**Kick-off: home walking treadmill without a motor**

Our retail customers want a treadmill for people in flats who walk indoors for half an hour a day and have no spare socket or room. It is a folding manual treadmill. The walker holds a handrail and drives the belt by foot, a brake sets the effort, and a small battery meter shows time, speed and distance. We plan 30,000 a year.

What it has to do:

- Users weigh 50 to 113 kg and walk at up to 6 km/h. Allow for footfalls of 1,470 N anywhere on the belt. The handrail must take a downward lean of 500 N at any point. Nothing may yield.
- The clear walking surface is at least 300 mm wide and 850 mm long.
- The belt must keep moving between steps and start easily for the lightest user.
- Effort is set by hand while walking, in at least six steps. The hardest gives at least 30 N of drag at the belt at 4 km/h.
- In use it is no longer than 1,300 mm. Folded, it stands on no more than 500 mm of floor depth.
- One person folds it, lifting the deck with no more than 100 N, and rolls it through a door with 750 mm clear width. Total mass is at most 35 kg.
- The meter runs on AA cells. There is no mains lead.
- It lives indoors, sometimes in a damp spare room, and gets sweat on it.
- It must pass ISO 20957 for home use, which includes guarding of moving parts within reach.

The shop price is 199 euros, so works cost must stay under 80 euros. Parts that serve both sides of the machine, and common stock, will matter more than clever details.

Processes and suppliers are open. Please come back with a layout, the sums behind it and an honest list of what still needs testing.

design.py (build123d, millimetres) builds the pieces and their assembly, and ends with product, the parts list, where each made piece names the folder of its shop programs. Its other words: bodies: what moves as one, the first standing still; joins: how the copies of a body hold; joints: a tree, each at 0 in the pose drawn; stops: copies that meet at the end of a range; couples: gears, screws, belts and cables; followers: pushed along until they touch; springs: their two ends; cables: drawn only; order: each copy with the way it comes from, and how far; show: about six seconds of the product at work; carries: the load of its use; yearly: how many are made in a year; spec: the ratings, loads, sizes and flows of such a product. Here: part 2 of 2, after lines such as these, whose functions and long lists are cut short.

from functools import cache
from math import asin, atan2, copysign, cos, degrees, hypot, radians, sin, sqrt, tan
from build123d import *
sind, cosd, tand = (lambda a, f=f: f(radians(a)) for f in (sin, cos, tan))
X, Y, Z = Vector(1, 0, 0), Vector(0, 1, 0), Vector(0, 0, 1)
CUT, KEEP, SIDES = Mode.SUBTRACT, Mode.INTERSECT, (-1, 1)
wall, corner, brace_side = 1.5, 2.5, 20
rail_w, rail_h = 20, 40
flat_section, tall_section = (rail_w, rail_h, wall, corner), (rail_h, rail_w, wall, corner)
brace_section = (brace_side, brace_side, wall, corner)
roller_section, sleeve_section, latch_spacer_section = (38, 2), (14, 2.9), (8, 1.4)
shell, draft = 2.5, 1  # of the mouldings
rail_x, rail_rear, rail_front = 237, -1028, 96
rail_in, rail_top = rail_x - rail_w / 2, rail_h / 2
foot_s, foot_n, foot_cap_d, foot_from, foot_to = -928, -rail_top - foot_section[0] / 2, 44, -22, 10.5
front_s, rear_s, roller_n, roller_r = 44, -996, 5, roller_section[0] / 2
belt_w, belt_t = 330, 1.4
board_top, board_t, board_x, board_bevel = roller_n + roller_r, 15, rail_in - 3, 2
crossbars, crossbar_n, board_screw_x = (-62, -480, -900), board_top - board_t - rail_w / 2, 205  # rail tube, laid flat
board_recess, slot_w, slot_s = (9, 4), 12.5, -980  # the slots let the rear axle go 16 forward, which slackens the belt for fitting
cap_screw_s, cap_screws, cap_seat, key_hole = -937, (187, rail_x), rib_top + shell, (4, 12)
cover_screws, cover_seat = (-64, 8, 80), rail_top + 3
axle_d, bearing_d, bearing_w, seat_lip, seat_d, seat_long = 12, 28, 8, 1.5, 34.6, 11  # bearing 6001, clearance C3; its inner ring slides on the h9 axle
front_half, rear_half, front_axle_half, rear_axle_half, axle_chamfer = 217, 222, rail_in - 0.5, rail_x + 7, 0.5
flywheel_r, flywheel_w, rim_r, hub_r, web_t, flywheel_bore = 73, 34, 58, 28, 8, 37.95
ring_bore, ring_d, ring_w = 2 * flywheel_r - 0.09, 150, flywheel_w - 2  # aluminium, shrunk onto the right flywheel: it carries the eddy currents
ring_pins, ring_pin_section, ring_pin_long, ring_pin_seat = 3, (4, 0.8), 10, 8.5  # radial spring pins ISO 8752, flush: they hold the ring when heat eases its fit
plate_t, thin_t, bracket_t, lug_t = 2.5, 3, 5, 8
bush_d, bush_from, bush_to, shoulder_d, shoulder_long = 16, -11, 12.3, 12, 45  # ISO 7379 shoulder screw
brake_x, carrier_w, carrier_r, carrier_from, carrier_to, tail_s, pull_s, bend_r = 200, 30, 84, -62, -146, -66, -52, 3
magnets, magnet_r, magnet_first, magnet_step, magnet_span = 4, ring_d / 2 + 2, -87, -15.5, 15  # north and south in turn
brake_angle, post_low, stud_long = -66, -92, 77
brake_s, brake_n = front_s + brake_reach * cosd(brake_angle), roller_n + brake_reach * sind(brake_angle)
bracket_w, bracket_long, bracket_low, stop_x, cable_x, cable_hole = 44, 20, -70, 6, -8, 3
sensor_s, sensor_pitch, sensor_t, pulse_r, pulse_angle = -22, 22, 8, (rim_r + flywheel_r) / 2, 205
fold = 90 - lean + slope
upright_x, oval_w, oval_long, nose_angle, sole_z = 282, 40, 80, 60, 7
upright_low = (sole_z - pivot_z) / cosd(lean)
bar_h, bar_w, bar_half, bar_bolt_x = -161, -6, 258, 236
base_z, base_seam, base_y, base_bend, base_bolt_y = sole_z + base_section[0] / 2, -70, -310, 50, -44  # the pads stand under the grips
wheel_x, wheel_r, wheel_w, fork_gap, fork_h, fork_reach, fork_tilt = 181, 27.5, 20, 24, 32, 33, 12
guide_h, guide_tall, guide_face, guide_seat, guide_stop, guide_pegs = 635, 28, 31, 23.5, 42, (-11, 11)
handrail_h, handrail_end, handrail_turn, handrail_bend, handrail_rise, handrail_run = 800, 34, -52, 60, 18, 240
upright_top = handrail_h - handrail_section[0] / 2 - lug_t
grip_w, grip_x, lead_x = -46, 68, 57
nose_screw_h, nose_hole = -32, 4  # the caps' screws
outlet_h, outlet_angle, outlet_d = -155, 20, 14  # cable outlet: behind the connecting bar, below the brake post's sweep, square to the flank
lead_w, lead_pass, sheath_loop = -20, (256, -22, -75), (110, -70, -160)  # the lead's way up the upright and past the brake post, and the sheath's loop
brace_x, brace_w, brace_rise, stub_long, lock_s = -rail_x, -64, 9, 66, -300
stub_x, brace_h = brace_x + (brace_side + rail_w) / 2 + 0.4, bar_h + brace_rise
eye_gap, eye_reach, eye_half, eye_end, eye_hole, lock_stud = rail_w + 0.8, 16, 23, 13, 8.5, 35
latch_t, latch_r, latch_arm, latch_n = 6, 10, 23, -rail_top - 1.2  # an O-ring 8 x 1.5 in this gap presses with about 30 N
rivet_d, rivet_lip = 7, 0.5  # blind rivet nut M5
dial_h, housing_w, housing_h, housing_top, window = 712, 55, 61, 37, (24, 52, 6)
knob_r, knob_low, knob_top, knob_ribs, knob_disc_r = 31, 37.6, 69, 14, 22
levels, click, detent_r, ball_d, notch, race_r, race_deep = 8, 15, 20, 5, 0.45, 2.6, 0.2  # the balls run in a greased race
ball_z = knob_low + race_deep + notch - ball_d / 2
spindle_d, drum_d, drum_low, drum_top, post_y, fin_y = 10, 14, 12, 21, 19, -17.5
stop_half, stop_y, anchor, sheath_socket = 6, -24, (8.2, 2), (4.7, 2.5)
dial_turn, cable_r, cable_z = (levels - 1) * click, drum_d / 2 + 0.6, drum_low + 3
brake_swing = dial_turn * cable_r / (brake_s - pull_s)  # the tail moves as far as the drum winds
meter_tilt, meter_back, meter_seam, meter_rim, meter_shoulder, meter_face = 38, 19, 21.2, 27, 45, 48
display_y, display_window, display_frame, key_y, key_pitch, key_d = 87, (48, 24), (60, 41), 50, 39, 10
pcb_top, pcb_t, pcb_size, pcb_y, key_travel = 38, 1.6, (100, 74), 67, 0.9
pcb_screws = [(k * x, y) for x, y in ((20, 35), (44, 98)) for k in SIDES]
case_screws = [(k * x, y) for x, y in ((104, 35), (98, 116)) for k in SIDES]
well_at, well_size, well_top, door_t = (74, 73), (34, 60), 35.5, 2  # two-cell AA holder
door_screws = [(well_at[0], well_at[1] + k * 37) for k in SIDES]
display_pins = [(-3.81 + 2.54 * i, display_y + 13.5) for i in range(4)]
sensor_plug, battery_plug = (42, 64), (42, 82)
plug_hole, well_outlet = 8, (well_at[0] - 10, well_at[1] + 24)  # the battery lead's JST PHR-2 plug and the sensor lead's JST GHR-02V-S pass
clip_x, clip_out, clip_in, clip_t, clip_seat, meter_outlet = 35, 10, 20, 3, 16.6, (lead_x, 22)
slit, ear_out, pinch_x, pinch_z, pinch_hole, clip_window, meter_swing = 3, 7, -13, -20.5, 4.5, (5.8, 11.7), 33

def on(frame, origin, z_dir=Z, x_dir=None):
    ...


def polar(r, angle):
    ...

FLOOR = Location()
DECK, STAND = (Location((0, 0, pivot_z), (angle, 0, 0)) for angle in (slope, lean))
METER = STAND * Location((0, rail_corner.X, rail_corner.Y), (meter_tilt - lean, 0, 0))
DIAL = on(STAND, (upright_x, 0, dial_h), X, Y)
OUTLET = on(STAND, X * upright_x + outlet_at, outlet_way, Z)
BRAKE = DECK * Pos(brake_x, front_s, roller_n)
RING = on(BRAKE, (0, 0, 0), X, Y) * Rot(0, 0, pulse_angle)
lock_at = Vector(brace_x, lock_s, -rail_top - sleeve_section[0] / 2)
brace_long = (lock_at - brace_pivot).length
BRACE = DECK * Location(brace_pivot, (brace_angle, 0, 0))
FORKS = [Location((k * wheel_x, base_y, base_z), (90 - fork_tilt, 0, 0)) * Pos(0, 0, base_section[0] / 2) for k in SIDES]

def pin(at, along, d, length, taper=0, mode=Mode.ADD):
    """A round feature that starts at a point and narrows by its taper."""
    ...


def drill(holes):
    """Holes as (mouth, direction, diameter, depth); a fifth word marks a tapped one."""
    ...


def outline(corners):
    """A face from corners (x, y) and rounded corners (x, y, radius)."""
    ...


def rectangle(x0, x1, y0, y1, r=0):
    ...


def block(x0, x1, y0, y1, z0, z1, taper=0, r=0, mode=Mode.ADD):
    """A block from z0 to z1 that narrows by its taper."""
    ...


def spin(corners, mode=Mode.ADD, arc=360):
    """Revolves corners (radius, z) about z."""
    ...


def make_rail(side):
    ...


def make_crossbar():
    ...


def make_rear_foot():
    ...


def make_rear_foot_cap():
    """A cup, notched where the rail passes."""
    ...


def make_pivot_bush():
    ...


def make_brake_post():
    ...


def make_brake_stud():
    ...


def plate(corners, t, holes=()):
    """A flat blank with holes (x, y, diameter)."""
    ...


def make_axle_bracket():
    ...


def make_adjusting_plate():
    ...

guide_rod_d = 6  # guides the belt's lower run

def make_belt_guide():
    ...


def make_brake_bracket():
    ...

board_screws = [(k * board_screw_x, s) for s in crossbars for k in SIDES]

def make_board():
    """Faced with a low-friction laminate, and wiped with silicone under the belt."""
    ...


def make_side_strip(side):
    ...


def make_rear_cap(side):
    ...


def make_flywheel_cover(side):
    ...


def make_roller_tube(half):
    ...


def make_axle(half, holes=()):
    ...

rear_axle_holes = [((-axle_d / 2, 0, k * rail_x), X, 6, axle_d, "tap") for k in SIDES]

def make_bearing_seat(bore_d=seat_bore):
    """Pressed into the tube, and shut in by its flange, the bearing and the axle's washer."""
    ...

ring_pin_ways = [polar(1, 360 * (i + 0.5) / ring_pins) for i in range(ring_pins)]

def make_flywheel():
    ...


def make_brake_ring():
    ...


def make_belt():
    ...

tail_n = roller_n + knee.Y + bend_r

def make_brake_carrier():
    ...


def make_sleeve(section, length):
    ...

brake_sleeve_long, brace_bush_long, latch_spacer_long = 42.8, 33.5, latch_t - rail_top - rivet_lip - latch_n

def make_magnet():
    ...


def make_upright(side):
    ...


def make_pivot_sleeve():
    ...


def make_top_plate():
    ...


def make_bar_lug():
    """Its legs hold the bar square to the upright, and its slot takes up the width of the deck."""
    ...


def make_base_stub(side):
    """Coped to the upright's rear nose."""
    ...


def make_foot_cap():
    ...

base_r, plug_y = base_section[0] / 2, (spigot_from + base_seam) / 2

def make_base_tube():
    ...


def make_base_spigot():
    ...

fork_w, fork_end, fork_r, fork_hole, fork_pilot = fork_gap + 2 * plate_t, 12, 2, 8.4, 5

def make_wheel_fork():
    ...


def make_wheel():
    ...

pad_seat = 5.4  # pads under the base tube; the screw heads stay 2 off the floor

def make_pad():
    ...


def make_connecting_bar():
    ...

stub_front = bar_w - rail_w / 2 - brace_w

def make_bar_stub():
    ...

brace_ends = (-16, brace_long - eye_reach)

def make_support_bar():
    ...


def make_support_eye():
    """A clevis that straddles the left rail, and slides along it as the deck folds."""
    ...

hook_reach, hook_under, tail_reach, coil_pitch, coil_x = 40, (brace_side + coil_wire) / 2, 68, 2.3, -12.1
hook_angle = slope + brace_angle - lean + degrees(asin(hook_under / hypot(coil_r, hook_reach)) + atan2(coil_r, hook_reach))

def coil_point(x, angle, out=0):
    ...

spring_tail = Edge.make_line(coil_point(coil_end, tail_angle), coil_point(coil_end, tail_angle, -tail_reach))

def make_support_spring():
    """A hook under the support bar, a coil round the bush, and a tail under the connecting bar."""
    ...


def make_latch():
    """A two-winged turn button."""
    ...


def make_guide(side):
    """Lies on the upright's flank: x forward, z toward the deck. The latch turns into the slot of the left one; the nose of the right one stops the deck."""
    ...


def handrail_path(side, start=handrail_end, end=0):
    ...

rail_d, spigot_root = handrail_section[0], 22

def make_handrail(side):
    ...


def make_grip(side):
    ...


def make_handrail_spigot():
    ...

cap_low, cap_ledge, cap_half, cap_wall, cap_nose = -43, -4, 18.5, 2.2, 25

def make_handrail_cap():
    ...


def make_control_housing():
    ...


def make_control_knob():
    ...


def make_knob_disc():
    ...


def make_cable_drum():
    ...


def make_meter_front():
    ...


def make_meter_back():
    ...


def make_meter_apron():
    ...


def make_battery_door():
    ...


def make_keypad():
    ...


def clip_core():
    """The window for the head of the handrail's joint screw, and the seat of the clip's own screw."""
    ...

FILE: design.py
def make_meter_clip():
    """A slit collar. The joint screw's head in its window keeps it from sliding, and stops the tilt."""
    r = rail_d / 2 + 0.02
    with BuildPart() as p:
        with BuildSketch(Plane.YZ) as section:
            Circle(r + clip_t)
            add([outline(rectangle(-8, 8, 10, meter_back)), outline(rectangle(-ear_out, ear_out, pinch_z - 5.5, -10))])
            Circle(r, mode=CUT)
            add(outline(rectangle(-slit / 2, slit / 2, -30, 0)), mode=CUT)
        for reach in (clip_out, -clip_in):
            extrude(section.sketch, reach, taper=0.7)
            add(Solid.extrude_taper(Plane.YZ.offset(reach) * outline(rectangle(-5.7, 5.7, 14.9, 16.9)), X * (copysign(5.2, reach) - reach), draft), mode=CUT)
        add(clip_core(), mode=CUT)
        drill([((pinch_x, -ear_out, pinch_z), Y, pinch_hole, 2 * ear_out)])
    return p.part


def make_circuit_board():
    w, h = pcb_size
    return plate(rectangle(-w / 2, w / 2, -h / 2, h / 2), pcb_t, [(x, y - pcb_y, d) for places, d in ((pcb_screws, 3.2), (display_pins, 1)) for x, y in places])


# Bought parts

@cache
def screw(d, length, head_d, head_h, key=0, tip=0.6, flank=0.4):
    """A button or cap head with a hexagon socket, or a pan head with a cross recess."""
    r = head_d / 2
    with BuildPart() as p:
        with BuildSketch(Plane.XZ):
            with BuildLine():
                top = r * (0.4 + 0.55 * flank)
                Polyline((top, head_h), (0, head_h), (0, -length), (max(d / 2 - tip, 0.3), -length), (d / 2, tip - length), (d / 2, 0), (r, 0), (r, flank * head_h))
                RadiusArc((top, head_h), (r, flank * head_h), r)
            make_face()
        revolve(axis=Axis.Z)
        with BuildSketch(Plane.XY.offset(head_h)):
            if key:
                RegularPolygon(key / 2, 6, major_radius=False)
            else:
                Rectangle(r, r / 4)
                Rectangle(r / 4, r)
        extrude(amount=-0.55 * head_h, mode=CUT)
    return p.part


def button(d, length):
    return screw(d, length, max(1.75 * d, 9.5), 0.55 * d, {5: 3, 6: 4, 8: 5}[d], flank=0.15)


def make_shoulder_screw():
    with BuildPart() as p:
        add(screw(10, shoulder_long + 16, 18, 9, 6, flank=0.85))
        pin((0, 0, 0), -Z, shoulder_d, shoulder_long)
    return p.part


def tapping(d, length):
    return screw(d, length, round(1.9 * d, 1), 0.83 * d, tip=0.8 * d)


@cache
def washer(bore, d, t):
    with BuildPart() as p:
        spin(rectangle(bore / 2, d / 2, 0, t))
    return p.part


def o_ring(bore, cord):
    with BuildPart() as p:
        Torus((bore + cord) / 2, cord / 2)
    return p.part


@cache
def nut(d, flats, height, collar=0):
    with BuildPart() as p:
        with BuildSketch():
            RegularPolygon(flats / 2, 6, major_radius=False)
        extrude(amount=height)
        if collar:
            pin((0, 0, height), Z, 0.94 * flats, collar, 20)
        drill([((0, 0, 0), Z, d, height + collar)])
    return p.part


def make_tube_plug(section):
    a, b = section[0] / 2, section[1] / 2
    with BuildPart() as p:
        block(-a, a, -b, b, 0, 2.5, r=corner)
        block(wall - a - 0.03, a - wall + 0.03, wall - b - 0.03, b - wall + 0.03, -7, 0, r=corner - wall + 0.1)
        block(3.5 - a, a - 3.5, 3.5 - b, b - 3.5, -7, 0, mode=CUT)
    return p.part


def make_rivet_nut():
    with BuildPart() as p:
        spin([(2.5, rivet_lip), (4, rivet_lip), (4, 0), (rivet_d / 2, 0), (rivet_d / 2, -11), (2.5, -11)])
    return p.part


def make_locking_knob():
    with BuildPart() as p:
        spin([(0, -lock_stud), (2.5, -lock_stud), (4, 1.5 - lock_stud), (4, 0), (9, 0), (9, 14), (20, 14, 2), (20, 26, 4), (0, 26)])
        drill([(polar(24, 360 / 7 * i) + Z * 13, Z, 14, 14) for i in range(7)])
    return p.part


def make_sensor():
    with BuildPart() as p:
        block(-16, 8, -17, 17, -sensor_t, 0, r=2)
        drill([((0, k * sensor_pitch / 2, 0), -Z, 3.2, sensor_t) for k in SIDES])
    return p.part


def make_grommet(hole, bore):
    with BuildPart() as p:
        spin([(bore / 2, 2), (hole / 2 + 2, 2), (hole / 2 + 2, 0), (hole / 2, 0), (hole / 2, -wall - 0.6), (hole / 2 + 1, -wall - 0.6), (hole / 2, -wall - 2.5), (bore / 2, -wall - 2.5)])
    return p.part


def make_display():
    with BuildPart() as p:
        block(-28, 28, display_y - 16, display_y + 16, meter_face - 5.3, meter_face - 2.5)
        block(-26, 26, display_y - 14, display_y + 15, pcb_top, meter_face - 5.3)
        for at in display_pins:
            pin((*at, pcb_top), -Z, 0.8, 3)
    return p.part


cell_d, cell_long, holder_h = 14.3, 50.3, 16  # AA


def make_battery_holder():
    with BuildPart() as p:
        block(-16, 16, -29, 29, -holder_h, 0)
        block(-14.7, 14.7, -27.5, 27.5, -holder_h, -1.5, mode=CUT)
        for k in SIDES:
            for end in SIDES:
                pin((k * 7.4, end * 27.5, -1.5 - cell_d / 2), -Y * end, 6, 27.5 - cell_long / 2)
    return p.part


def make_cell():
    with BuildPart() as p:
        spin([(0, 0), (cell_d / 2, 0, 0.4), (cell_d / 2, 49.1, 0.4), (2.55, 49.1), (2.55, cell_long), (0, cell_long)])
    return p.part


def disc(d, t):
    with BuildPart() as p:
        pin((0, 0, 0), Z, d, t)
    return p.part


def make_ball():
    with BuildPart() as p:
        Sphere(ball_d / 2)
    return p.part


brake_spring = (11, 0.9, tail_n - bracket_low - plate_t)  # outside, wire, fitted length
detent_spring = (4.8, 0.6, ball_z - ball_d / 2 + 0.8 - housing_top + 13)

if __name__ == "__main__":
    rollers = ((front_s, front_half), (rear_s, rear_half))
    bearing_places = [on(DECK, (k * (half + seat_lip), s, roller_n), X * k) for s, half in rollers for k in SIDES]
    crossbar, seat, flywheel, magnet, plug = make_crossbar(), make_bearing_seat(), make_flywheel(), make_magnet(), make_tube_plug(flat_section)
    nut8, cell = nut(8, 13, 6.8, 2.4), make_cell()
    eye_out, bush_end = eye_gap / 2 + plate_t, stub_x - rail_w / 2 - brace_bush_long
    pulse = Y * cosd(pulse_angle) + Z * sind(pulse_angle)
    WELL, CLIPS = METER * Pos(*well_at, well_top), [on(METER, (k * clip_x, 0, 0), Z, X * k) for k in SIDES]
    assembly = Compound(children=[
        DECK * Pos(-rail_x, 0) * make_rail(-1),  # Left rail-1
        DECK * Pos(rail_x, 0) * make_rail(1),  # Right rail-1
        *[DECK * Pos(0, s, crossbar_n) * crossbar for s in crossbars],  # Crossbar
        *[on(DECK, (k * rail_x, foot_s, foot_n), X * k) * make_rear_foot() for k in SIDES],  # Rear foot
        *[on(DECK, (k * (rail_x + foot_to), foot_s, foot_n), X * k, Z) * make_rear_foot_cap() for k in SIDES],  # Rear foot cap
        *[on(DECK, (k * rail_x, 0, 0), X * k) * make_pivot_bush() for k in SIDES],  # Pivot bush
        *[on(DECK, (x, front_s, roller_n), X, Y) * make_axle_bracket() for x in (-rail_in, rail_in - bracket_t)],  # Axle bracket
        DECK * Pos(rail_x, rail_front - rail_h / 2) * make_brake_post(),  # Brake post-1
        on(DECK, (rail_x + rail_w / 2, brake_s, brake_n), -X) * make_brake_stud(),  # Brake stud-1
        DECK * Pos(brake_x, pull_s, bracket_low) * make_brake_bracket(),  # Brake bracket-1
        on(DECK, lock_at - X * rail_w / 2, X) * make_sleeve(sleeve_section, rail_w),  # Lock lug-1
        *[on(DECK, (k * (belt_w / 2 + 6), crossbars[0] - (rail_h + guide_rod_d) / 2, crossbar_n), Z, X * k) * make_belt_guide() for k in SIDES],  # Belt guide
        *[place * plug for place in (*(on(DECK, (k * rail_x, rail_front, 0), Y, X) for k in SIDES), on(DECK, (rail_x, rail_front - rail_h / 2, post_low), -Z, X), on(STAND, (stub_x, brace_w + stub_front - stub_long, bar_h), -Y, X))],  # Tube plug
        DECK * Pos(0, 0, board_top) * make_board(),  # Board-1
        *[DECK * Pos(*at, board_top - board_recess[1]) * tapping(4.2, 19) for at in board_screws],  # Board screw
        DECK * Pos(0, (front_s + rear_s) / 2, roller_n) * make_belt(),  # Belt-1
        on(DECK, (0, front_s, roller_n), X) * make_roller_tube(front_half),  # Front roller-1
        on(DECK, (0, rear_s, roller_n), X) * make_roller_tube(rear_half),  # Rear roller-1
        on(DECK, (0, front_s, roller_n), X) * make_axle(front_axle_half),  # Front axle-1
        on(DECK, (0, rear_s, roller_n), X, Y) * make_axle(rear_axle_half, rear_axle_holes),  # Rear axle-1
        *[place * Pos(0, 0, -seat_lip) * seat for place in bearing_places],  # Bearing seat

        *[place * Pos(0, 0, -bearing_w) * washer(17.3, bearing_d, bearing_w) for place in bearing_places],  # Outer ring
        *[place * Pos(0, 0, -bearing_w) * washer(axle_d, 17.1, bearing_w) for place in bearing_places],  # Inner ring
        *[place * washer(13, 16, 3) for place in bearing_places],  # Axle washer
        *[on(DECK, (k * (front_half - flywheel_w), front_s, roller_n), X * k, pulse) * flywheel for k in SIDES],  # Flywheel
        RING * Pos(0, 0, -ring_w / 2) * make_brake_ring(),  # Brake ring-1

        *[on(RING, v * ring_d / 2, -v) * make_sleeve(ring_pin_section, ring_pin_long) for v in ring_pin_ways],  # Ring pin
        on(DECK, Vector(front_half - 3, front_s, roller_n) + pulse * pulse_r, X) * disc(10, 3),  # Pulse magnet-1
        *[on(DECK, (k * rail_x, rail_rear, 0), -Y, X) * make_adjusting_plate() for k in SIDES],  # Adjusting plate
        *[on(DECK, (k * rail_x, rail_rear - plate_t, roller_n), -Y) * screw(6, 65, 10, 6, 5, flank=0.9) for k in SIDES],  # Adjusting bolt
        DECK * Pos(-rail_x, 0) * make_side_strip(-1),  # Left strip-1
        DECK * Pos(rail_x, 0) * make_side_strip(1),  # Right strip-1
        DECK * Pos(-rail_x, 0) * make_flywheel_cover(-1),  # Left cover-1
        DECK * Pos(rail_x, 0) * make_flywheel_cover(1),  # Right cover-1
        *[DECK * Pos(k * rail_x, s, cover_seat) * tapping(4.2, 13) for k in SIDES for s in cover_screws],  # Cover screw
        DECK * Pos(-rail_x, rear_s) * make_rear_cap(-1),  # Left rear cap-1
        DECK * Pos(rail_x, rear_s) * make_rear_cap(1),  # Right rear cap-1
        *[DECK * Pos(k * x, cap_screw_s, cap_seat) * tapping(4.2, 16) for k in SIDES for x in cap_screws],  # Cap screw
        BRAKE * make_brake_carrier(),  # Brake carrier-1
        on(DECK, (rail_in - 1.7, brake_s, brake_n), -X) * make_sleeve(sleeve_section, brake_sleeve_long),  # Brake sleeve-1
        *[on(BRAKE, (0, 0, 0), X, Y) * Rot(0, 0, magnet_first + i * magnet_step) * magnet for i in range(magnets)],  # Brake magnet
        on(DECK, (rail_in, brake_s, brake_n), -X) * washer(8.4, 16, 1.6),  # Brake washer-1
        DECK * Pos(brake_x + stop_x, pull_s, bracket_low + plate_t) * make_sleeve(brake_spring[:2], brake_spring[2]),  # Brake spring-1
        on(DECK, (brake_x + stop_x, pull_s, bracket_low - 6.2), -Z) * button(6, 50),  # Stop bolt-1
        on(DECK, (brake_x + stop_x, pull_s, bracket_low), -Z, Y) * nut(6, 10, 5.2),  # Jam nut-1
        DECK * Pos(brake_x + stop_x, pull_s, tail_n + plate_t) * nut(6, 10, 5.2, 1.8),  # Stop nut-1
        DECK * Pos(brake_x + cable_x, pull_s, tail_n + plate_t) * washer(1.3, 6, 9),  # Screw nipple-1
        DECK * Pos(rail_x, sensor_s, -rail_top) * make_sensor(),  # Sensor-1
        *[on(DECK, (rail_x, sensor_s + k * sensor_pitch / 2, -rail_top - sensor_t), -Z) * tapping(2.9, 13) for k in SIDES],  # Sensor screw
        on(DECK, (-rail_x, -guide_h, latch_n), -Z, X) * make_latch(),  # Latch-1
        on(DECK, (-rail_x, -guide_h, -rail_top), -Z) * make_rivet_nut(),  # Rivet nut-1
        on(DECK, (-rail_x, -guide_h, -rail_top - rivet_lip), -Z) * make_sleeve(latch_spacer_section, latch_spacer_long),  # Latch spacer-1
        on(DECK, (-rail_x, -guide_h, (latch_n - rail_top) / 2), -Z) * o_ring(8, 1.5),  # Friction washer-1
        on(DECK, (-rail_x, -guide_h, latch_n - latch_t), -Z) * washer(5.3, 15, 1.2),  # Latch washer-1
        on(DECK, (-rail_x, -guide_h, latch_n - latch_t - 1.2), -Z) * button(5, 16),  # Latch screw-1
        STAND * Pos(-upright_x, 0) * make_upright(-1),  # Left upright-1
        STAND * Pos(upright_x, 0) * make_upright(1),  # Right upright-1
        *[on(STAND, (k * upright_x, 0, 0), X * k) * make_pivot_sleeve() for k in SIDES],  # Pivot sleeve
        *[on(STAND, (k * (rail_x + bush_to), 0, 0), X * k) * washer(13, 24, 2.5) for k in SIDES],  # Pivot washer
        *[on(STAND, (k * (rail_x + bush_to + shoulder_long), 0, 0), X * k) * make_shoulder_screw() for k in SIDES],  # Pivot bolt
        *[STAND * Pos(k * upright_x, 0, upright_top) * make_top_plate() for k in SIDES],  # Top plate
        *[on(STAND, (k * bar_bolt_x, bar_w + rail_w / 2 + thin_t, bar_h), -Y, Z * k) * make_bar_lug() for k in SIDES],  # Bar lug
        Pos(-upright_x, 0, base_z) * make_base_stub(-1),  # Left stub-1
        Pos(upright_x, 0, base_z) * make_base_stub(1),  # Right stub-1
        *[STAND * Pos(k * upright_x, 0, upright_low) * make_foot_cap() for k in SIDES],  # Foot cap
        Pos(0, 0, base_z) * make_base_tube(),  # Base tube-1
        *[on(FLOOR, (k * upright_x, 0, base_z), Z * k, X * k) * make_base_spigot() for k in SIDES],  # Base spigot
        *[place * make_wheel_fork() for place in FORKS],  # Wheel fork
        *[on(place, (0, 0, fork_reach), X) * make_wheel() for place in FORKS],  # Wheel
        *[Pos(k * wheel_x, base_y) * make_pad() for k in SIDES],  # Pad
        *[on(FLOOR, (k * wheel_x, base_y, pad_seat), -Z) * tapping(4.2, 13) for k in SIDES],  # Pad screw
        *[on(FLOOR, (k * (upright_x + base_r), base_bolt_y, base_z), X * k) * button(8, 12) for k in SIDES],  # Base bolt
        *[on(place, (k * fork_w / 2, 0, fork_reach), X * k) * button(8, 40) for k, place in zip(SIDES, FORKS)],  # Frame bolt
        *[STAND * Pos(k * upright_x, 0, handrail_h + rail_d / 2 + 1.6) * button(8, 35) for k in SIDES],  # Handrail bolt
        *[STAND * Pos(k * upright_x, 0, handrail_h + rail_d / 2) * washer(8.4, 16, 1.6) for k in SIDES],  # Handrail washer
        *[STAND * Pos(k * upright_x, 0, handrail_h - rail_d / 2) * make_sleeve(sleeve_section, rail_d) for k in SIDES],  # Handrail bush
        *[on(place, (-k * fork_w / 2, 0, fork_reach), -X * k) * nut8 for k, place in zip(SIDES, FORKS)],  # Lock nut
        on(STAND, (stub_x + rail_w / 2, brace_w, brace_h), X) * nut8,  # Lock nut-3
        on(DECK, (rail_in - 1.8 - brake_sleeve_long, brake_s, brake_n), -X, Y) * nut8,  # Lock nut-4
        STAND * Pos(0, bar_w, bar_h) * make_connecting_bar(),  # Connecting bar-1
        *[on(STAND, (k * bar_bolt_x, bar_w - rail_w / 2, bar_h), Y) * make_sleeve(sleeve_section, rail_w) for k in SIDES],  # Bar bush
        on(STAND, (stub_x - rail_w / 2, brace_w, brace_h), X) * make_sleeve(sleeve_section, rail_w),  # Bar bush-3
        STAND * Pos(stub_x, brace_w, bar_h) * make_bar_stub(),  # Bar stub-1
        *[on(STAND, (k * bar_bolt_x, bar_w - rail_w / 2, bar_h), -Y) * washer(8.4, 16, 1.6) for k in SIDES],  # Bar washer
        *[on(STAND, (k * bar_bolt_x, bar_w + rail_w / 2 + thin_t, bar_h), Y) * washer(8.4, 16, 1.6) for k in SIDES],  # Bar washer
        *[on(STAND, (k * bar_bolt_x, bar_w - rail_w / 2 - 1.6, bar_h), -Y) * button(8, 40) for k in SIDES],  # Bar bolt
        *[on(STAND, (k * bar_bolt_x, bar_w + rail_w / 2 + thin_t + 1.6, bar_h), Y) * nut8 for k in SIDES],  # Lock nut
        BRACE * make_support_bar(),  # Support bar-1
        on(BRACE, (0, brace_ends[1], 0), Y, X) * make_support_eye(),  # Support eye-1
        on(BRACE, (eye_out, brace_long, 0), X, Z) * nut(8, 14, 6.5),  # Weld nut-1
        on(BRACE, (0, brace_ends[0], 0), -Y, X) * make_tube_plug(brace_section),  # Square plug-1
        on(STAND, (bush_end, brace_w, brace_h), X) * make_sleeve(sleeve_section, brace_bush_long),  # Support bush-1
        STAND * Pos(brace_x, brace_w, brace_h) * make_support_spring(),  # Support spring-1
        on(STAND, (bush_end, brace_w, brace_h), -X) * washer(8.4, 24, 2),  # Support washer-1
        on(STAND, (bush_end - 2, brace_w, brace_h), -X) * button(8, 70),  # Support bolt-1
        on(BRACE, (-eye_out, brace_long, 0), -X) * make_locking_knob(),  # Locking knob-1
        on(STAND, (-upright_x, 0, guide_h), X, Y) * make_guide(-1),  # Left guide-1
        on(STAND, (upright_x, 0, guide_h), -X, Y) * make_guide(1),  # Right guide-1
        *[on(STAND, (k * (upright_x - guide_seat), 0, guide_h), -X * k) * tapping(4.8, 13) for k in SIDES],  # Guide screw
        STAND * Pos(0, 0, handrail_h) * make_handrail(-1),  # Left handrail-1
        STAND * Pos(0, 0, handrail_h) * make_handrail(1),  # Right handrail-1
        STAND * Pos(0, 0, handrail_h) * make_grip(-1),  # Left grip-1
        STAND * Pos(0, 0, handrail_h) * make_grip(1),  # Right grip-1
        METER * make_handrail_spigot(),  # Handrail spigot-1
        on(METER, (clip_x, 0, -rail_d / 2), -Z) * button(6, 12),  # Joint screw-1
        *[STAND * Pos(k * upright_x, 0, handrail_h) * make_handrail_cap() for k in SIDES],  # Handrail cap
        *[on(STAND, (k * upright_x, cap_nose + cap_half + 0.75, handrail_h + nose_screw_h), Y) * tapping(3.5, 9.5) for k in SIDES],  # Nose screw
        *[place * make_grommet(plug_hole, 2.5) for place in (on(METER, (lead_x, rail_d / 2, 0), Y), on(STAND, (upright_x, lead_w, handrail_h - rail_d / 2), -Z), on(METER, (*meter_outlet, meter_back), -Z))],  # Lead grommet
        OUTLET * make_grommet(outlet_d, 9),  # Upright grommet-1
        DIAL * make_control_housing(),  # Control housing-1
        DIAL * make_control_knob(),  # Control knob-1
        DIAL * Pos(0, 0, knob_top - 2) * make_knob_disc(),  # Knob disc-1
        DIAL * make_cable_drum(),  # Cable drum-1
        on(DIAL, (0, 0, drum_low), -Z) * tapping(3.5, 13),  # Drum screw-1
        on(DIAL, (0, post_y, -oval_w / 2), -Z) * tapping(4.2, 13),  # Housing screw-1
        on(DIAL, (*anchor, drum_low), -Z) * washer(1.3, 4, 4),  # Cable end-1
        *[DIAL * Pos(k * detent_r, 0, ball_z) * make_ball() for k in SIDES],  # Detent ball
        *[DIAL * Pos(k * detent_r, 0, housing_top - 13) * make_sleeve(detent_spring[:2], detent_spring[2]) for k in SIDES],  # Detent spring
        METER * make_meter_front(),  # Meter front-1
        METER * make_meter_back(),  # Meter back-1
        METER * make_meter_apron(),  # Meter apron-1
        METER * Pos(0, key_y, pcb_top) * make_keypad(),  # Keypad-1
        *[METER * Pos(i * key_pitch, key_y, pcb_top + key_travel) * disc(5, 0.5) for i in (-1, 0, 1)],  # Key pill
        METER * Pos(0, pcb_y, pcb_top - pcb_t) * make_circuit_board(),  # Circuit board-1
        METER * make_display(),  # Display-1
        WELL * make_battery_holder(),  # Battery holder-1
        *[on(WELL, (k * 7.4, -k * cell_long / 2, -1.5 - cell_d / 2), Y * k) * cell for k in SIDES],  # Cell
        METER * Pos(*well_at, meter_back - door_t) * make_battery_door(),  # Battery door-1
        *[on(METER, (*at, z), -Z) * tapping(2.9, 9.5) for places, z in ((pcb_screws, pcb_top - pcb_t), (case_screws, meter_back), (door_screws, meter_back - door_t)) for at in places],  # Meter screw
        *[place * make_meter_clip() for place in CLIPS],  # Meter clip
        *[on(place, (0, 0, clip_seat), -Z) * tapping(3.5, 9.5) for place in CLIPS],  # Clip screw
        *[on(place, (pinch_x, -k * (ear_out - 0.1), pinch_z), -Y * k) * screw(4, 20, 8, 3.1) for k, place in zip(SIDES, CLIPS)],  # Pinch screw
        *[on(place, (pinch_x, k * (ear_out - 0.1), pinch_z), Y * k) * nut(4, 7, 3.2, 1.8) for k, place in zip(SIDES, CLIPS)],  # Pinch nut
    ])


def copies(name, count):
    return [f"{name}-{i}" for i in range(1, count + 1)]


def made(material, finish, *names, **more):
    return {name: {"folder": name.lower().replace(" ", "_"), "material": material, "finish": finish, **more} for name in names}


def bought(name, material, finish, **more):
    return {"bought": name, "material": material, "finish": finish, **more}


def thread(d, pitch, below, length, male=True):
    return [{"male": male, "d": d, "pitch": pitch, "from": [0, 0, -below], "to": [0, 0, -below - length]}]


def point(frame, *at):
    return list((frame * Pos(*at)).position)


def way(frame, *along):
    return list((frame * Pos(*along)).position - frame.position)


def pairs(how, *rows):
    """Joins of the first copy of each row to the others."""
    return [[row[0], other, how] for row in rows for other in row[1:]]


def hinge(name, parent, at, axis=(1, 0, 0), **more):
    return {"name": name, "type": "hinge", "on": parent, "moves": name, "at": at, "axis": list(axis), **more}


def put(along, travel, *names):
    return {"put": list(names), "from": list(along), "travel": travel}


def group(name, first, *steps):
    return {"group": name, "steps": [{"put": [first]}, *steps]}


STEEL, PAINT, BLACK, GREY = "mild steel S235", "#c9ccd0 paint", "black plastic", "#55585e plastic"
RIGHT, LEFT, DOWN = (1, 0, 0), (-1, 0, 0), (0, 0, -1)
d_up, d_down, d_front, d_rear = (way(DECK, *v) for v in (Z, -Z, Y, -Y))
s_up, s_down, s_front, s_rear = (way(STAND, *v) for v in (Z, -Z, Y, -Y))
m_up, m_down, m_front, m_rear = (way(METER, *v) for v in (Z, -Z, Y, -Y))
ENDS = ((1, "Left", LEFT, RIGHT), (2, "Right", RIGHT, LEFT))  # copy number, side, outward, inward
DETENTS = ((1, -detent_r, "rear detent"), (2, detent_r, "front detent"))
lock_turn = 360 * 90 / 1.25  # the knob leaves its nut after five turns, and is drawn out clear of the upright


def roller_steps(first, axle):
    ends = [(out, first + i) for i, _, out, _ in ENDS]
    return [*(step for out, n in ends for step in (put(out, 40, f"Bearing seat-{n}"), put(out, 40, f"Outer ring-{n}", f"Inner ring-{n}"))),
            put(RIGHT, 490, axle), *(put(out, 30, f"Axle washer-{n}") for out, n in ends)]


def upright_steps(i, side, out, inward):
    return group(f"{side} upright", f"{side} upright-1", put(out, 70, f"Pivot sleeve-{i}"), put(s_up, 30, f"Top plate-{i}"), put(inward, 30, f"Bar lug-{i}"),
                 put((0, -1, 0), 40, f"{side} stub-1"), put(s_down, 40, f"Foot cap-{i}"))


def both_sides(travel, name, first=0):
    return [put(out, travel, f"{name}-{first + i}") for i, _, out, _ in ENDS]


def threaded(body, frame, *rows):
    """Points of a cable, each as a place and a direction."""
    return [[body, point(frame, *row[:3]), way(frame, *row[3:])] for row in rows]


order = [
    group("front roller", "Front roller-1", *both_sides(50, "Flywheel"), put(RIGHT, 40, "Brake ring-1"),
          *(put(way(RING, *v), 20, f"Ring pin-{i}") for i, v in enumerate(ring_pin_ways, 1)), put(RIGHT, 20, "Pulse magnet-1"), *roller_steps(0, "Front axle-1")),
    group("rear roller", "Rear roller-1", *roller_steps(2, "Rear axle-1")),
    group("brake", "Brake carrier-1", put(d_down, 20, "Brake sleeve-1"), put(d_up, 40, *copies("Brake magnet", magnets))),
    group("deck", "Left rail-1", put(RIGHT, 30, *copies("Crossbar", 3)), put(RIGHT, 30, "Right rail-1"), *both_sides(40, "Pivot bush"),
          put(d_up, 50, *copies("Axle bracket", 2)), put(d_down, 30, *copies("Rear foot", 2), "Brake post-1", "Lock lug-1", "Brake bracket-1", *copies("Belt guide", 2)),
          put(RIGHT, 90, "Brake stud-1"), *both_sides(40, "Rear foot cap"), put(d_front, 20, *copies("Tube plug", 2)), put(d_down, 20, "Tube plug-3", "Sensor-1", "Rivet nut-1"),
          put(d_down, 30, *copies("Sensor screw", 2)), *(put(d_down, 30, f"{name}-1") for name in ("Latch spacer", "Friction washer", "Latch", "Latch washer", "Latch screw")),
          put(LEFT, 70, "Brake washer-1"), put(LEFT, 70, "@brake"), put(LEFT, 30, "Lock nut-4"), put(d_rear, 30, "Brake spring-1", "Stop nut-1"), put(d_down, 20, "Jam nut-1"),
          put(d_down, 70, "Stop bolt-1"), put(d_rear, 30, "Screw nipple-1"),
          # The endless belt is hooked over the bare left rail, one end at a time; rear roller, board and front roller then go in through its slack loop
          {"put": ["Belt-1"], "in_place": "threaded"},
          {"put": ["@rear roller"], "path": [way(DECK, 0, -55, 0), [520, 0, 0]], "aside": {"Belt-1": way(DECK, 0, -55, 0)}},
          {"put": ["Board-1"], "path": [way(DECK, 0, 0, 12), [500, 0, 0]], "aside": {"Belt-1": way(DECK, 0, 0, 12)}}, put(d_up, 30, *copies("Board screw", 6)),
          {"put": ["@front roller"], "path": [way(DECK, 0, 20, 20), way(DECK, 0, 0, 80), [480, 0, 0]]},
          put(d_rear, 20, *copies("Adjusting plate", 2)), put(d_rear, 80, *copies("Adjusting bolt", 2)),
          put(d_up, 30, "Left strip-1", "Right strip-1"), put(d_up, 90, "Left cover-1", "Right cover-1"), put(d_up, 30, *copies("Cover screw", 6)),
          put(d_up, 70, "Left rear cap-1", "Right rear cap-1"), put(d_up, 30, *copies("Cap screw", 4))),
    *(upright_steps(*end) for end in ENDS),
    group("support", "Support bar-1", put(way(BRACE, *Y), 20, "Support eye-1"), put(RIGHT, 20, "Weld nut-1"), put(way(BRACE, *-Y), 20, "Square plug-1")),
    group("bar", "Connecting bar-1", put(s_rear, 30, *copies("Bar bush", 2), "Bar stub-1"), put(LEFT, 40, "Bar bush-3"), put(s_rear, 20, "Tube plug-4")),

    group("base", "Base tube-1", put((0, 1, 0), 50, *copies("Base spigot", 2)), put((0, -1, 0), 30, *copies("Wheel fork", 2)), put((0, -1, 0), 60, *copies("Wheel", 2)),
          *both_sides(50, "Frame bolt"), *(put(inward, 20, f"Lock nut-{i}") for i, _, _, inward in ENDS), put(DOWN, 20, *copies("Pad", 2)), put(DOWN, 30, *copies("Pad screw", 2))),
    group("control", "Control housing-1", put(RIGHT, 30, *copies("Detent spring", 2)), put(RIGHT, 20, *copies("Detent ball", 2)), put(RIGHT, 50, "Control knob-1"),
          put(LEFT, 60, "Cable drum-1"), put(LEFT, 60, "Drum screw-1", "Cable end-1"), put(RIGHT, 20, "Knob disc-1")),
    group("left handrail", "Left handrail-1", put(RIGHT, 50, "Handrail spigot-1"), put(s_down, 40, "Handrail bush-1"), {"put": ["Left grip-1"], "along": "Left handrail-1"}),

    group("right handrail", "Right handrail-1", put(s_down, 40, "Handrail bush-2"), {"put": ["Right grip-1"], "along": "Right handrail-1"},
          put(m_front, 20, "Lead grommet-1"), put(s_down, 20, "Lead grommet-2")),
    group("keys", "Keypad-1", put(m_down, 10, *copies("Key pill", 3))),
    group("circuit", "Circuit board-1", put(m_up, 20, "Display-1")),
    group("back", "Meter back-1", put(m_down, 30, "Battery holder-1", "Lead grommet-3")),  # both leads are plugged into the board before the case is shut
    group("meter", "Meter front-1", put(m_up, 30, "Meter apron-1"), put(m_down, 40, "@keys"), put(m_down, 40, "@circuit"), put(m_down, 40, *copies("Meter screw", 4)),
          put(m_down, 40, "@back"), put(m_down, 20, *copies("Meter screw", 8)[4:]), put(m_down, 30, *copies("Cell", 2)),
          put(m_down, 20, "Battery door-1"), put(m_down, 20, *copies("Meter screw", 10)[8:]), put(m_down, 30, *copies("Meter clip", 2)), put(m_down, 40, *copies("Clip screw", 2))),
    group("handrail", "@left handrail", put(RIGHT, 250, "@meter"), put(RIGHT, 200, "@right handrail"), put(m_down, 30, "Joint screw-1"),
          put(m_rear, 70, *copies("Pinch screw", 2)), put(m_front, 170, *copies("Pinch nut", 2))),
    # The deck sets the stand's width: the uprights go on their pivots first, and the bar is tightened in its slots last, from the front
    {"put": ["@deck"]}, *both_sides(20, "Pivot washer"), *(put(out, 60, f"@{side} upright") for _, side, out, _ in ENDS), *both_sides(80, "Pivot bolt"),
    put(s_rear, 60, "@bar"), put(s_rear, 30, *copies("Bar washer", 2)), put(s_rear, 50, *copies("Bar bolt", 2)),
    put(d_down, 60, "@support"), put(s_down, 40, "Support spring-1"), *(put(LEFT, 80, f"Support {name}-1") for name in ("bush", "washer", "bolt")), put(RIGHT, 20, "Lock nut-3"),
    put((0, -1, 0), 90, "@base"), *both_sides(30, "Base bolt"), put(s_front, 20, "Bar washer-3", "Bar washer-4"), put(s_front, 20, "Lock nut-5", "Lock nut-6"), put(LEFT, 50, "Locking knob-1"),
    put(way(OUTLET, *Z), 10, "Upright grommet-1"), put(RIGHT, 60, "@control"), put(LEFT, 30, "Housing screw-1"),
    *(put(inward, 30, name) for i, side, _, inward in ENDS for name in (f"{side} guide-1", f"Guide screw-{i}")),
    put(s_up, 40, "@handrail"), put(s_up, 20, *copies("Handrail washer", 2)), put(s_up, 50, *copies("Handrail bolt", 2)), put(s_up, 70, *copies("Handrail cap", 2)),
    put(s_front, 30, *copies("Nose screw", 2)),
]
sheath = (threaded("stand", DIAL, (cable_r, fin_y - 2, cable_z, 0, -1, 0), (cable_r, fin_y - 20, cable_z, 0, -1, 0)) + threaded("stand", STAND, *((upright_x, -lead_w, h, 0, 0, -1) for h in (400, -30)))
          + threaded("stand", OUTLET, (-2, 0, 0, 0, 0, 1)) + threaded("stand", STAND, (*sheath_loop, 0, -0.8, 0.6)) + threaded("deck", DECK, (brake_x + cable_x, pull_s, bracket_low, 0, 0, 1)))
cables = [
    {"d": 4.5, "finish": "black rubber", "through": sheath},
    {"d": 1.2, "finish": "steel", "through": threaded("tension", DIAL, (*anchor, drum_low - 4, 0, 0, 1), (*anchor, drum_low + 2, 0, 0, 1), (cable_r, -2, cable_z, 0, -1, 0)) + sheath
     + threaded("brake", DECK, *((brake_x + cable_x, pull_s, n, 0, 0, 1) for n in (tail_n, tail_n + plate_t + 9)))},
    {"d": 2.5, "finish": "black rubber", "through": threaded("deck", DECK, (rail_x, sensor_s + 17, -rail_top - sensor_t / 2, 0, 1, 0))  # two-core sensor lead
     + threaded("stand", STAND, (*lead_pass, 0, 0, -1)) + threaded("stand", OUTLET, (2.5, 0, 0, 0, 0, -1))
     + threaded("stand", STAND, *((upright_x, lead_w, h, 0, 0, 1) for h in (-30, dial_h, handrail_h - rail_d / 2)))
     + [row for path in [handrail_path(1)] for i in range(2, 15) for row in threaded("stand", STAND * Pos(0, 0, handrail_h), (*(path @ (i / 16)), *(path % (i / 16))))]
     + threaded("stand", METER, (lead_x, rail_d / 2, 0, 0, 1, 0)) + threaded("meter", METER, (*meter_outlet, meter_back, 0, 0, 1), (*sensor_plug, pcb_top - pcb_t, 0, 0, 1))},
    *({"d": 1.2, "finish": colour, "through": threaded("meter", METER, (well_outlet[0] + k * 0.7, well_outlet[1], well_top, 0, 0, 1), (battery_plug[0], battery_plug[1] + k, pcb_top - pcb_t, 0, 0, 1))}
      for k, colour in zip(SIDES, ("red plastic", BLACK))),
]

product = {
    "name": "Manual magnetic treadmill",
    "yearly": 30000,
    "pieces": {
        **made(STEEL, PAINT, "Left rail", "Right rail", "Crossbar", "Rear foot", "Pivot bush", "Axle bracket", "Brake post", "Brake bracket", "Lock lug", "Belt guide",
               "Left upright", "Right upright", "Pivot sleeve", "Top plate", "Bar lug", "Left stub", "Right stub", "Base tube", "Base spigot", "Wheel fork", "Connecting bar",
               "Bar bush", "Bar stub", "Handrail bush", "Support bar", "Support eye", "Left handrail", "Right handrail", "Handrail spigot"),
        **made(STEEL, "zinc steel", "Front roller", "Rear roller", "Adjusting plate", "Brake carrier", "Brake sleeve", "Latch spacer", "Support bush"),
        **made(STEEL, "blackened steel", "Front axle", "Rear axle"),
        **made("aluminium 6063-T6", "aluminium", "Brake ring"),
        **made("cold-heading steel C10C", PAINT, "Brake stud"),
        **made("spring steel", "blackened steel", "Brake spring", "Detent spring", "Support spring"),
        **made("cast iron", "dark grey paint", "Flywheel"),
        **made("MDF", BLACK, "Board"),  # bought faced with a low-friction laminate
        **made("PVC", GREY, "Left strip", "Right strip"),
        **made("PP", BLACK, "Left cover", "Right cover", "Left rear cap", "Right rear cap", "Handrail cap", "Wheel"),
        **made("TPE", "black rubber", "Foot cap", "Rear foot cap"),
        **made("rubber", "black rubber", "Pad"),
        **made("foam", "black rubber", "Left grip", "Right grip"),
        **made("PA6-GF30", BLACK, "Left guide", "Right guide", "Latch", "Meter clip"),
        **made("PA6", BLACK, "Bearing seat"),
        **made("acetal (POM)", "white plastic", "Cable drum"),
        **made("ABS", BLACK, "Control housing", "Control knob", "Meter back", "Meter apron", "Battery door"),
        **made("ABS", GREY, "Meter front", "Knob disc"),
        **made("silicone", "light grey plastic", "Keypad"),  # each key sinks on its skirt until its pill bridges two pads; no joint is listed
        **made("FR4", "green plastic", "Circuit board"),
        # The pivot, base and handrail bolts and the joint and latch screws come with a locking patch on the thread; the pivots are greased
        **{name: {"bought": size} for name, size in {
            "Board screw": "TAPPING 4.2x19", "Cover screw": "TAPPING 4.2x13", "Cap screw": "TAPPING 4.2x16", "Sensor screw": "TAPPING 2.9x13", "Latch screw": "ISO7380 M5x16",
            "Pad screw": "TAPPING 4.2x13", "Guide screw": "TAPPING 4.8x13", "Drum screw": "TAPPING 3.5x13", "Housing screw": "TAPPING 4.2x13", "Meter screw": "TAPPING 2.9x9.5",
            "Clip screw": "TAPPING 3.5x9.5", "Stop bolt": "ISO7380 M6x50", "Jam nut": "ISO4032 M6", "Handrail bolt": "ISO7380 M8x35", "Frame bolt": "ISO7380 M8x40",
            "Base bolt": "ISO7380 M8x12", "Bar bolt": "ISO7380 M8x40", "Support bolt": "ISO7380 M8x70", "Joint screw": "ISO7380 M6x12", "Lock nut": "ISO7040 M8", "Stop nut": "ISO7040 M6",
            "Bar washer": "ISO7089 M8", "Handrail washer": "ISO7089 M8", "Pinch screw": "ISO7045 M4x20", "Pinch nut": "ISO10511 M4", "Nose screw": "TAPPING 3.5x9.5",
            "Friction washer": "ORING 8x1.5", "Brake washer": "NYLON M8", "Pivot washer": "NYLON M12", "Outer ring": "BEARING 6001",
            "Inner ring": "BEARING 6001", "Pulse magnet": "MAGNET 10x3", "Detent ball": "BALL 5", "Cell": "CELL AA"}.items()},
        "Belt": bought("endless treadmill belt 330 x 2200 x 1.4", "rubber", "black rubber", grams=1200),
        "Adjusting bolt": bought("socket cap screw M6 x 65, fully threaded", "bolt steel 23MnB4", "zinc steel", threads=thread(6, 1, 0, 65)),
        "Pivot bolt": bought("shoulder screw ISO 7379, 12 x 45, M10", "alloy steel 42CrMo4", "zinc steel", threads=thread(10, 1.5, shoulder_long, 16)),
        "Rivet nut": bought("blind rivet nut M5, small head", STEEL, "zinc steel", threads=thread(5, 0.8, 0, 11, male=False)),  # drawn without its bulge
        "Weld nut": bought("hexagon weld nut DIN 929 M8", STEEL, PAINT, threads=thread(8, 1.25, -6.5, 6.5, male=False)),
        "Support washer": bought("large washer DIN 9021 M8", STEEL, "zinc steel"),
        "Axle washer": bought("nylon spacer 13 x 16 x 3", "PA6", "white plastic"),
        "Latch washer": bought("large washer DIN 9021 M5", STEEL, "zinc steel"),
        "Screw nipple": bought("solderless cable nipple 6 x 9 with clamp screw", "brass C360", "brass"),  # clamped where it takes up the wire's slack; screw left out
        "Cable end": bought("crimped end stop 4 x 4 for 1.2 wire", "brass C360", "brass"),
        "Key pill": bought("conductive rubber pill 5 x 0.5", "silicone", "black rubber"),
        "Tube plug": bought("ribbed tube plug 20 x 40", "HDPE", BLACK),  # the plugs grip by ribs, drawn as a plain shank
        "Square plug": bought("ribbed tube plug 20 x 20", "HDPE", BLACK),
        "Brake magnet": bought("ferrite arc magnet R77 x R84 x 30", "ferrite", "dark grey plastic", grams=22),
        "Ring pin": bought("spring pin ISO 8752 4 x 10, A2", "stainless steel 304", "steel"),  # austenitic, so the magnets hardly pull it; drawn without its slit
        "Sensor": bought("cased reed switch with lead", "ABS", BLACK, grams=8),
        "Locking knob": bought("star knob 40 with stud M8 x 35", "PA6", BLACK, grams=35, threads=thread(8, 1.25, 0, lock_stud)),  # the stud is steel
        "Lead grommet": bought("split gripping cable grommet 8 x 2.5", "rubber", "black rubber"),  # it opens round the lead once the plug has passed the hole
        "Upright grommet": bought("split cable grommet 14 x 9", "rubber", "black rubber"),
        "Display": bought("segment LCD module 56 x 32, I2C, 3 V", "glass", "#a9b5a2 plastic", grams=15),
        "Battery holder": bought("battery holder 2 x AA with coil contacts and leads", "ABS", BLACK, grams=8),
    },
    "bodies": {
        "stand": ["Left upright-1"],
        "deck": ["Left rail-1", "Right rail-1", *copies("Crossbar", 3), "Brake post-1", "Brake stud-1", "Brake bracket-1", "Lock lug-1", *copies("Tube plug", 3), "Board-1",
                 *copies("Board screw", 6), "Belt-1", "Front axle-1", "Rear axle-1", "Left strip-1", "Right strip-1", "Left cover-1", "Right cover-1", *copies("Cover screw", 6),
                 "Left rear cap-1", "Right rear cap-1", "Brake washer-1", "Brake spring-1", "Stop bolt-1", "Jam nut-1", "Stop nut-1", "Lock nut-4", "Sensor-1", "Latch spacer-1", "Friction washer-1",
                 "Rivet nut-1", "Latch washer-1", "Latch screw-1", *(c for name in ("Inner ring", "Axle washer", "Cap screw") for c in copies(name, 4)),
                 *(c for name in ("Rear foot", "Rear foot cap", "Pivot bush", "Pivot bolt", "Axle bracket", "Belt guide", "Adjusting plate", "Adjusting bolt", "Sensor screw") for c in copies(name, 2))],
        "front roller": ["Front roller-1", *copies("Flywheel", 2), "Brake ring-1", *copies("Ring pin", ring_pins), "Pulse magnet-1", *copies("Bearing seat", 2), *copies("Outer ring", 2)],
        "rear roller": ["Rear roller-1", "Bearing seat-3", "Bearing seat-4", "Outer ring-3", "Outer ring-4"],
        "brake": ["Brake carrier-1", "Brake sleeve-1", "Screw nipple-1", *copies("Brake magnet", magnets)],
        "tension": ["Control knob-1", "Knob disc-1", "Cable drum-1", "Drum screw-1", "Cable end-1"],
        **{name: [f"Detent ball-{i}"] for i, _, name in DETENTS},
        "meter": ["Meter back-1", "Meter front-1", "Meter apron-1", "Keypad-1", *copies("Key pill", 3), "Circuit board-1", "Display-1", "Battery holder-1", "Battery door-1", "Lead grommet-3",
                  *copies("Meter screw", 10), *(c for name in ("Cell", "Meter clip", "Clip screw", "Pinch screw", "Pinch nut") for c in copies(name, 2))],
        "support": ["Support bar-1", "Support eye-1", "Weld nut-1", "Square plug-1"],
        "lock": ["Locking knob-1"],
        "latch": ["Latch-1"],
        "left wheel": ["Wheel-1"],
        "right wheel": ["Wheel-2"],
    },
    "joins": [
        *pairs("weld",  # MIG; the spigots are plug welded, and the bushes dressed flush
               *([f"{side} rail-1", *copies("Crossbar", 3), f"Rear foot-{i}", f"Pivot bush-{i}", f"Axle bracket-{i}"] for i, side, *_ in ENDS),
               *([f"{side} upright-1", f"Pivot sleeve-{i}", f"Top plate-{i}", f"Bar lug-{i}", f"{side} stub-1"] for i, side, *_ in ENDS),
               ["Brake post-1", "Right rail-1", "Brake stud-1"], ["Left rail-1", "Lock lug-1"], ["Crossbar-1", "Brake bracket-1", *copies("Belt guide", 2)],
               ["Base tube-1", *copies("Base spigot", 2), *copies("Wheel fork", 2)], ["Connecting bar-1", *copies("Bar bush", 2), "Bar stub-1"], ["Support eye-1", "Support bar-1", "Weld nut-1"],
               ["Bar stub-1", "Bar bush-3"], ["Left handrail-1", "Handrail spigot-1", "Handrail bush-1"], ["Right handrail-1", "Handrail bush-2"],
               ["Brake carrier-1", "Brake sleeve-1"]),
        *pairs("press",  # the flywheels on a knurl
               ["Front roller-1", *copies("Flywheel", 2), *copies("Bearing seat", 2)], ["Rear roller-1", "Bearing seat-3", "Bearing seat-4"],
               *([f"Bearing seat-{i}", f"Outer ring-{i}"] for i in range(1, 5)), ["Flywheel-2", "Brake ring-1", *copies("Ring pin", ring_pins)],
               *(row for i, side, *_ in ENDS for row in ([f"{side} rail-1", f"Tube plug-{i}"], [f"Rear foot-{i}", f"Rear foot cap-{i}"], [f"{side} handrail-1", f"{side} grip-1"],
                                                         [f"{side} upright-1", f"Foot cap-{i}"])),
               ["Brake post-1", "Tube plug-3"], ["Bar stub-1", "Tube plug-4"], ["Support bar-1", "Square plug-1"]),
        *pairs("glue", ["Board-1", "Left strip-1", "Right strip-1"]),  # double-sided tape, 40 wide, along the whole strip
        ["Rivet nut-1", "Left rail-1", "crimp"],
        *pairs("glue", ["Brake carrier-1", *copies("Brake magnet", magnets)], ["Flywheel-2", "Pulse magnet-1"], ["Control knob-1", "Knob disc-1"],
               ["Meter front-1", "Meter apron-1"], ["Meter back-1", "Battery holder-1"],
               ["Keypad-1", *copies("Key pill", 3)]),  # the pills are bonded as the keypad cures
        ["Display-1", "Circuit board-1", "solder"],
    ],
    "joints": [
        # Lifted by hand; the locking knob holds the deck down, and the latch in the left guide holds it up
        {**hinge("fold", "stand", point(DECK, 0, 0, 0), LEFT, range=[0, fold], after={"lock": lock_turn}, holds_by="hand"), "moves": "deck"},
        hinge("front roller", "deck", point(DECK, 0, front_s, roller_n)),
        # The adjusting bolts also set the rear axle in its slots, from 16 forward to 18 back; it stands as set
        hinge("rear roller", "deck", point(DECK, 0, rear_s, roller_n)),
        hinge("brake", "deck", point(DECK, brake_x, brake_s, brake_n), range=[0, brake_swing]),
        hinge("tension", "stand", point(DIAL, 0, 0, housing_top), range=[0, dial_turn], holds_by=["Detent ball-1", "Control knob-1"]),
        *({**hinge(name, "stand", point(DIAL, x, 0, ball_z), range=[-notch, 0]), "type": "slide"} for _, x, name in DETENTS),
        hinge("meter", "stand", point(METER, 0, 0, 0), range=[-meter_swing, meter_swing], holds_by=["Meter clip-1", "Left handrail-1"]),
        hinge("support", "stand", point(BRACE, 0, 0, 0), LEFT, range=[0, 67]),  # its spring keeps the freed clevis on the rail
        {**hinge("lock", "support", point(DECK, *lock_at), LEFT, range=[0, lock_turn], pitch=1.25, comes_out=True), "type": "screw"},
        hinge("latch", "deck", point(DECK, -rail_x, -guide_h, latch_n), d_up, holds_by=["Friction washer-1", "Latch-1"]),
        *(hinge(f"{side.lower()} wheel", "stand", point(FORKS[i - 1], 0, 0, fork_reach)) for i, side, *_ in ENDS),  # they reach the floor when the machine is tipped
    ],
    "stops": [*({"joint": "tension", "at": at, "between": ["Control knob-1", "Control housing-1"]} for at in (0, dial_turn)),
              *({"joint": "meter", "at": k * meter_swing, "between": ["Meter clip-2", "Joint screw-1"]} for k in SIDES),
              {"joint": "brake", "at": 0, "between": ["Brake carrier-1", "Stop nut-1"]}, {"joint": "fold", "at": fold, "between": ["Right strip-1", "Right guide-1"]}],
    "couples": [{"follows": "rear roller", "drive": "front roller", "between": ["Rear roller-1", "Front roller-1"], "belt": "Belt-1"},
                {"follows": "brake", "drive": "tension", "ratio": brake_swing / dial_turn, "cable": True}],
    "followers": [*({"joint": name, "between": [f"Detent ball-{i}", "Control knob-1"], "toward": 1} for i, _, name in DETENTS),
                  {"joint": "support", "between": ["Support eye-1", "Left rail-1"], "toward": 1}],
    "springs": [{"copy": "Brake spring-1", "from": ["deck", point(DECK, brake_x + stop_x, pull_s, bracket_low + plate_t)], "to": ["brake", point(DECK, brake_x + stop_x, pull_s, tail_n)]},
                *({"copy": f"Detent spring-{i}", "from": ["stand", point(DIAL, x, 0, housing_top - 13)], "to": [name, point(DIAL, x, 0, housing_top - 13 + detent_spring[2])]} for i, x, name in DETENTS),
                {"copy": "Support spring-1", "from": ["stand", point(STAND * Pos(brace_x, brace_w, brace_h), *(spring_tail @ 0.9))],
                 "to": ["support", point(STAND * Pos(brace_x, brace_w, brace_h), *coil_point(0, hook_angle, hook_reach))]}],
    "cables": cables,
    "order": order,
    "show": [{"move": {"front roller": 1080}, "seconds": 1.5, "steady": True}, {"move": {"front roller": 2160, "tension": dial_turn}, "seconds": 1.2, "steady": True},
             {"move": {"lock": lock_turn}, "seconds": 0.7}, {"move": {"fold": fold}, "seconds": 2}, {"move": {"latch": 90}, "seconds": 0.4}],
    "carries": [{"on": ["Board-1"], "newtons": 1110}],
    "spec": {"volts": 3,
             "work": [{"drive": "tension", "by": "hand", "out": "brake", "travel": brake_swing}]},
}
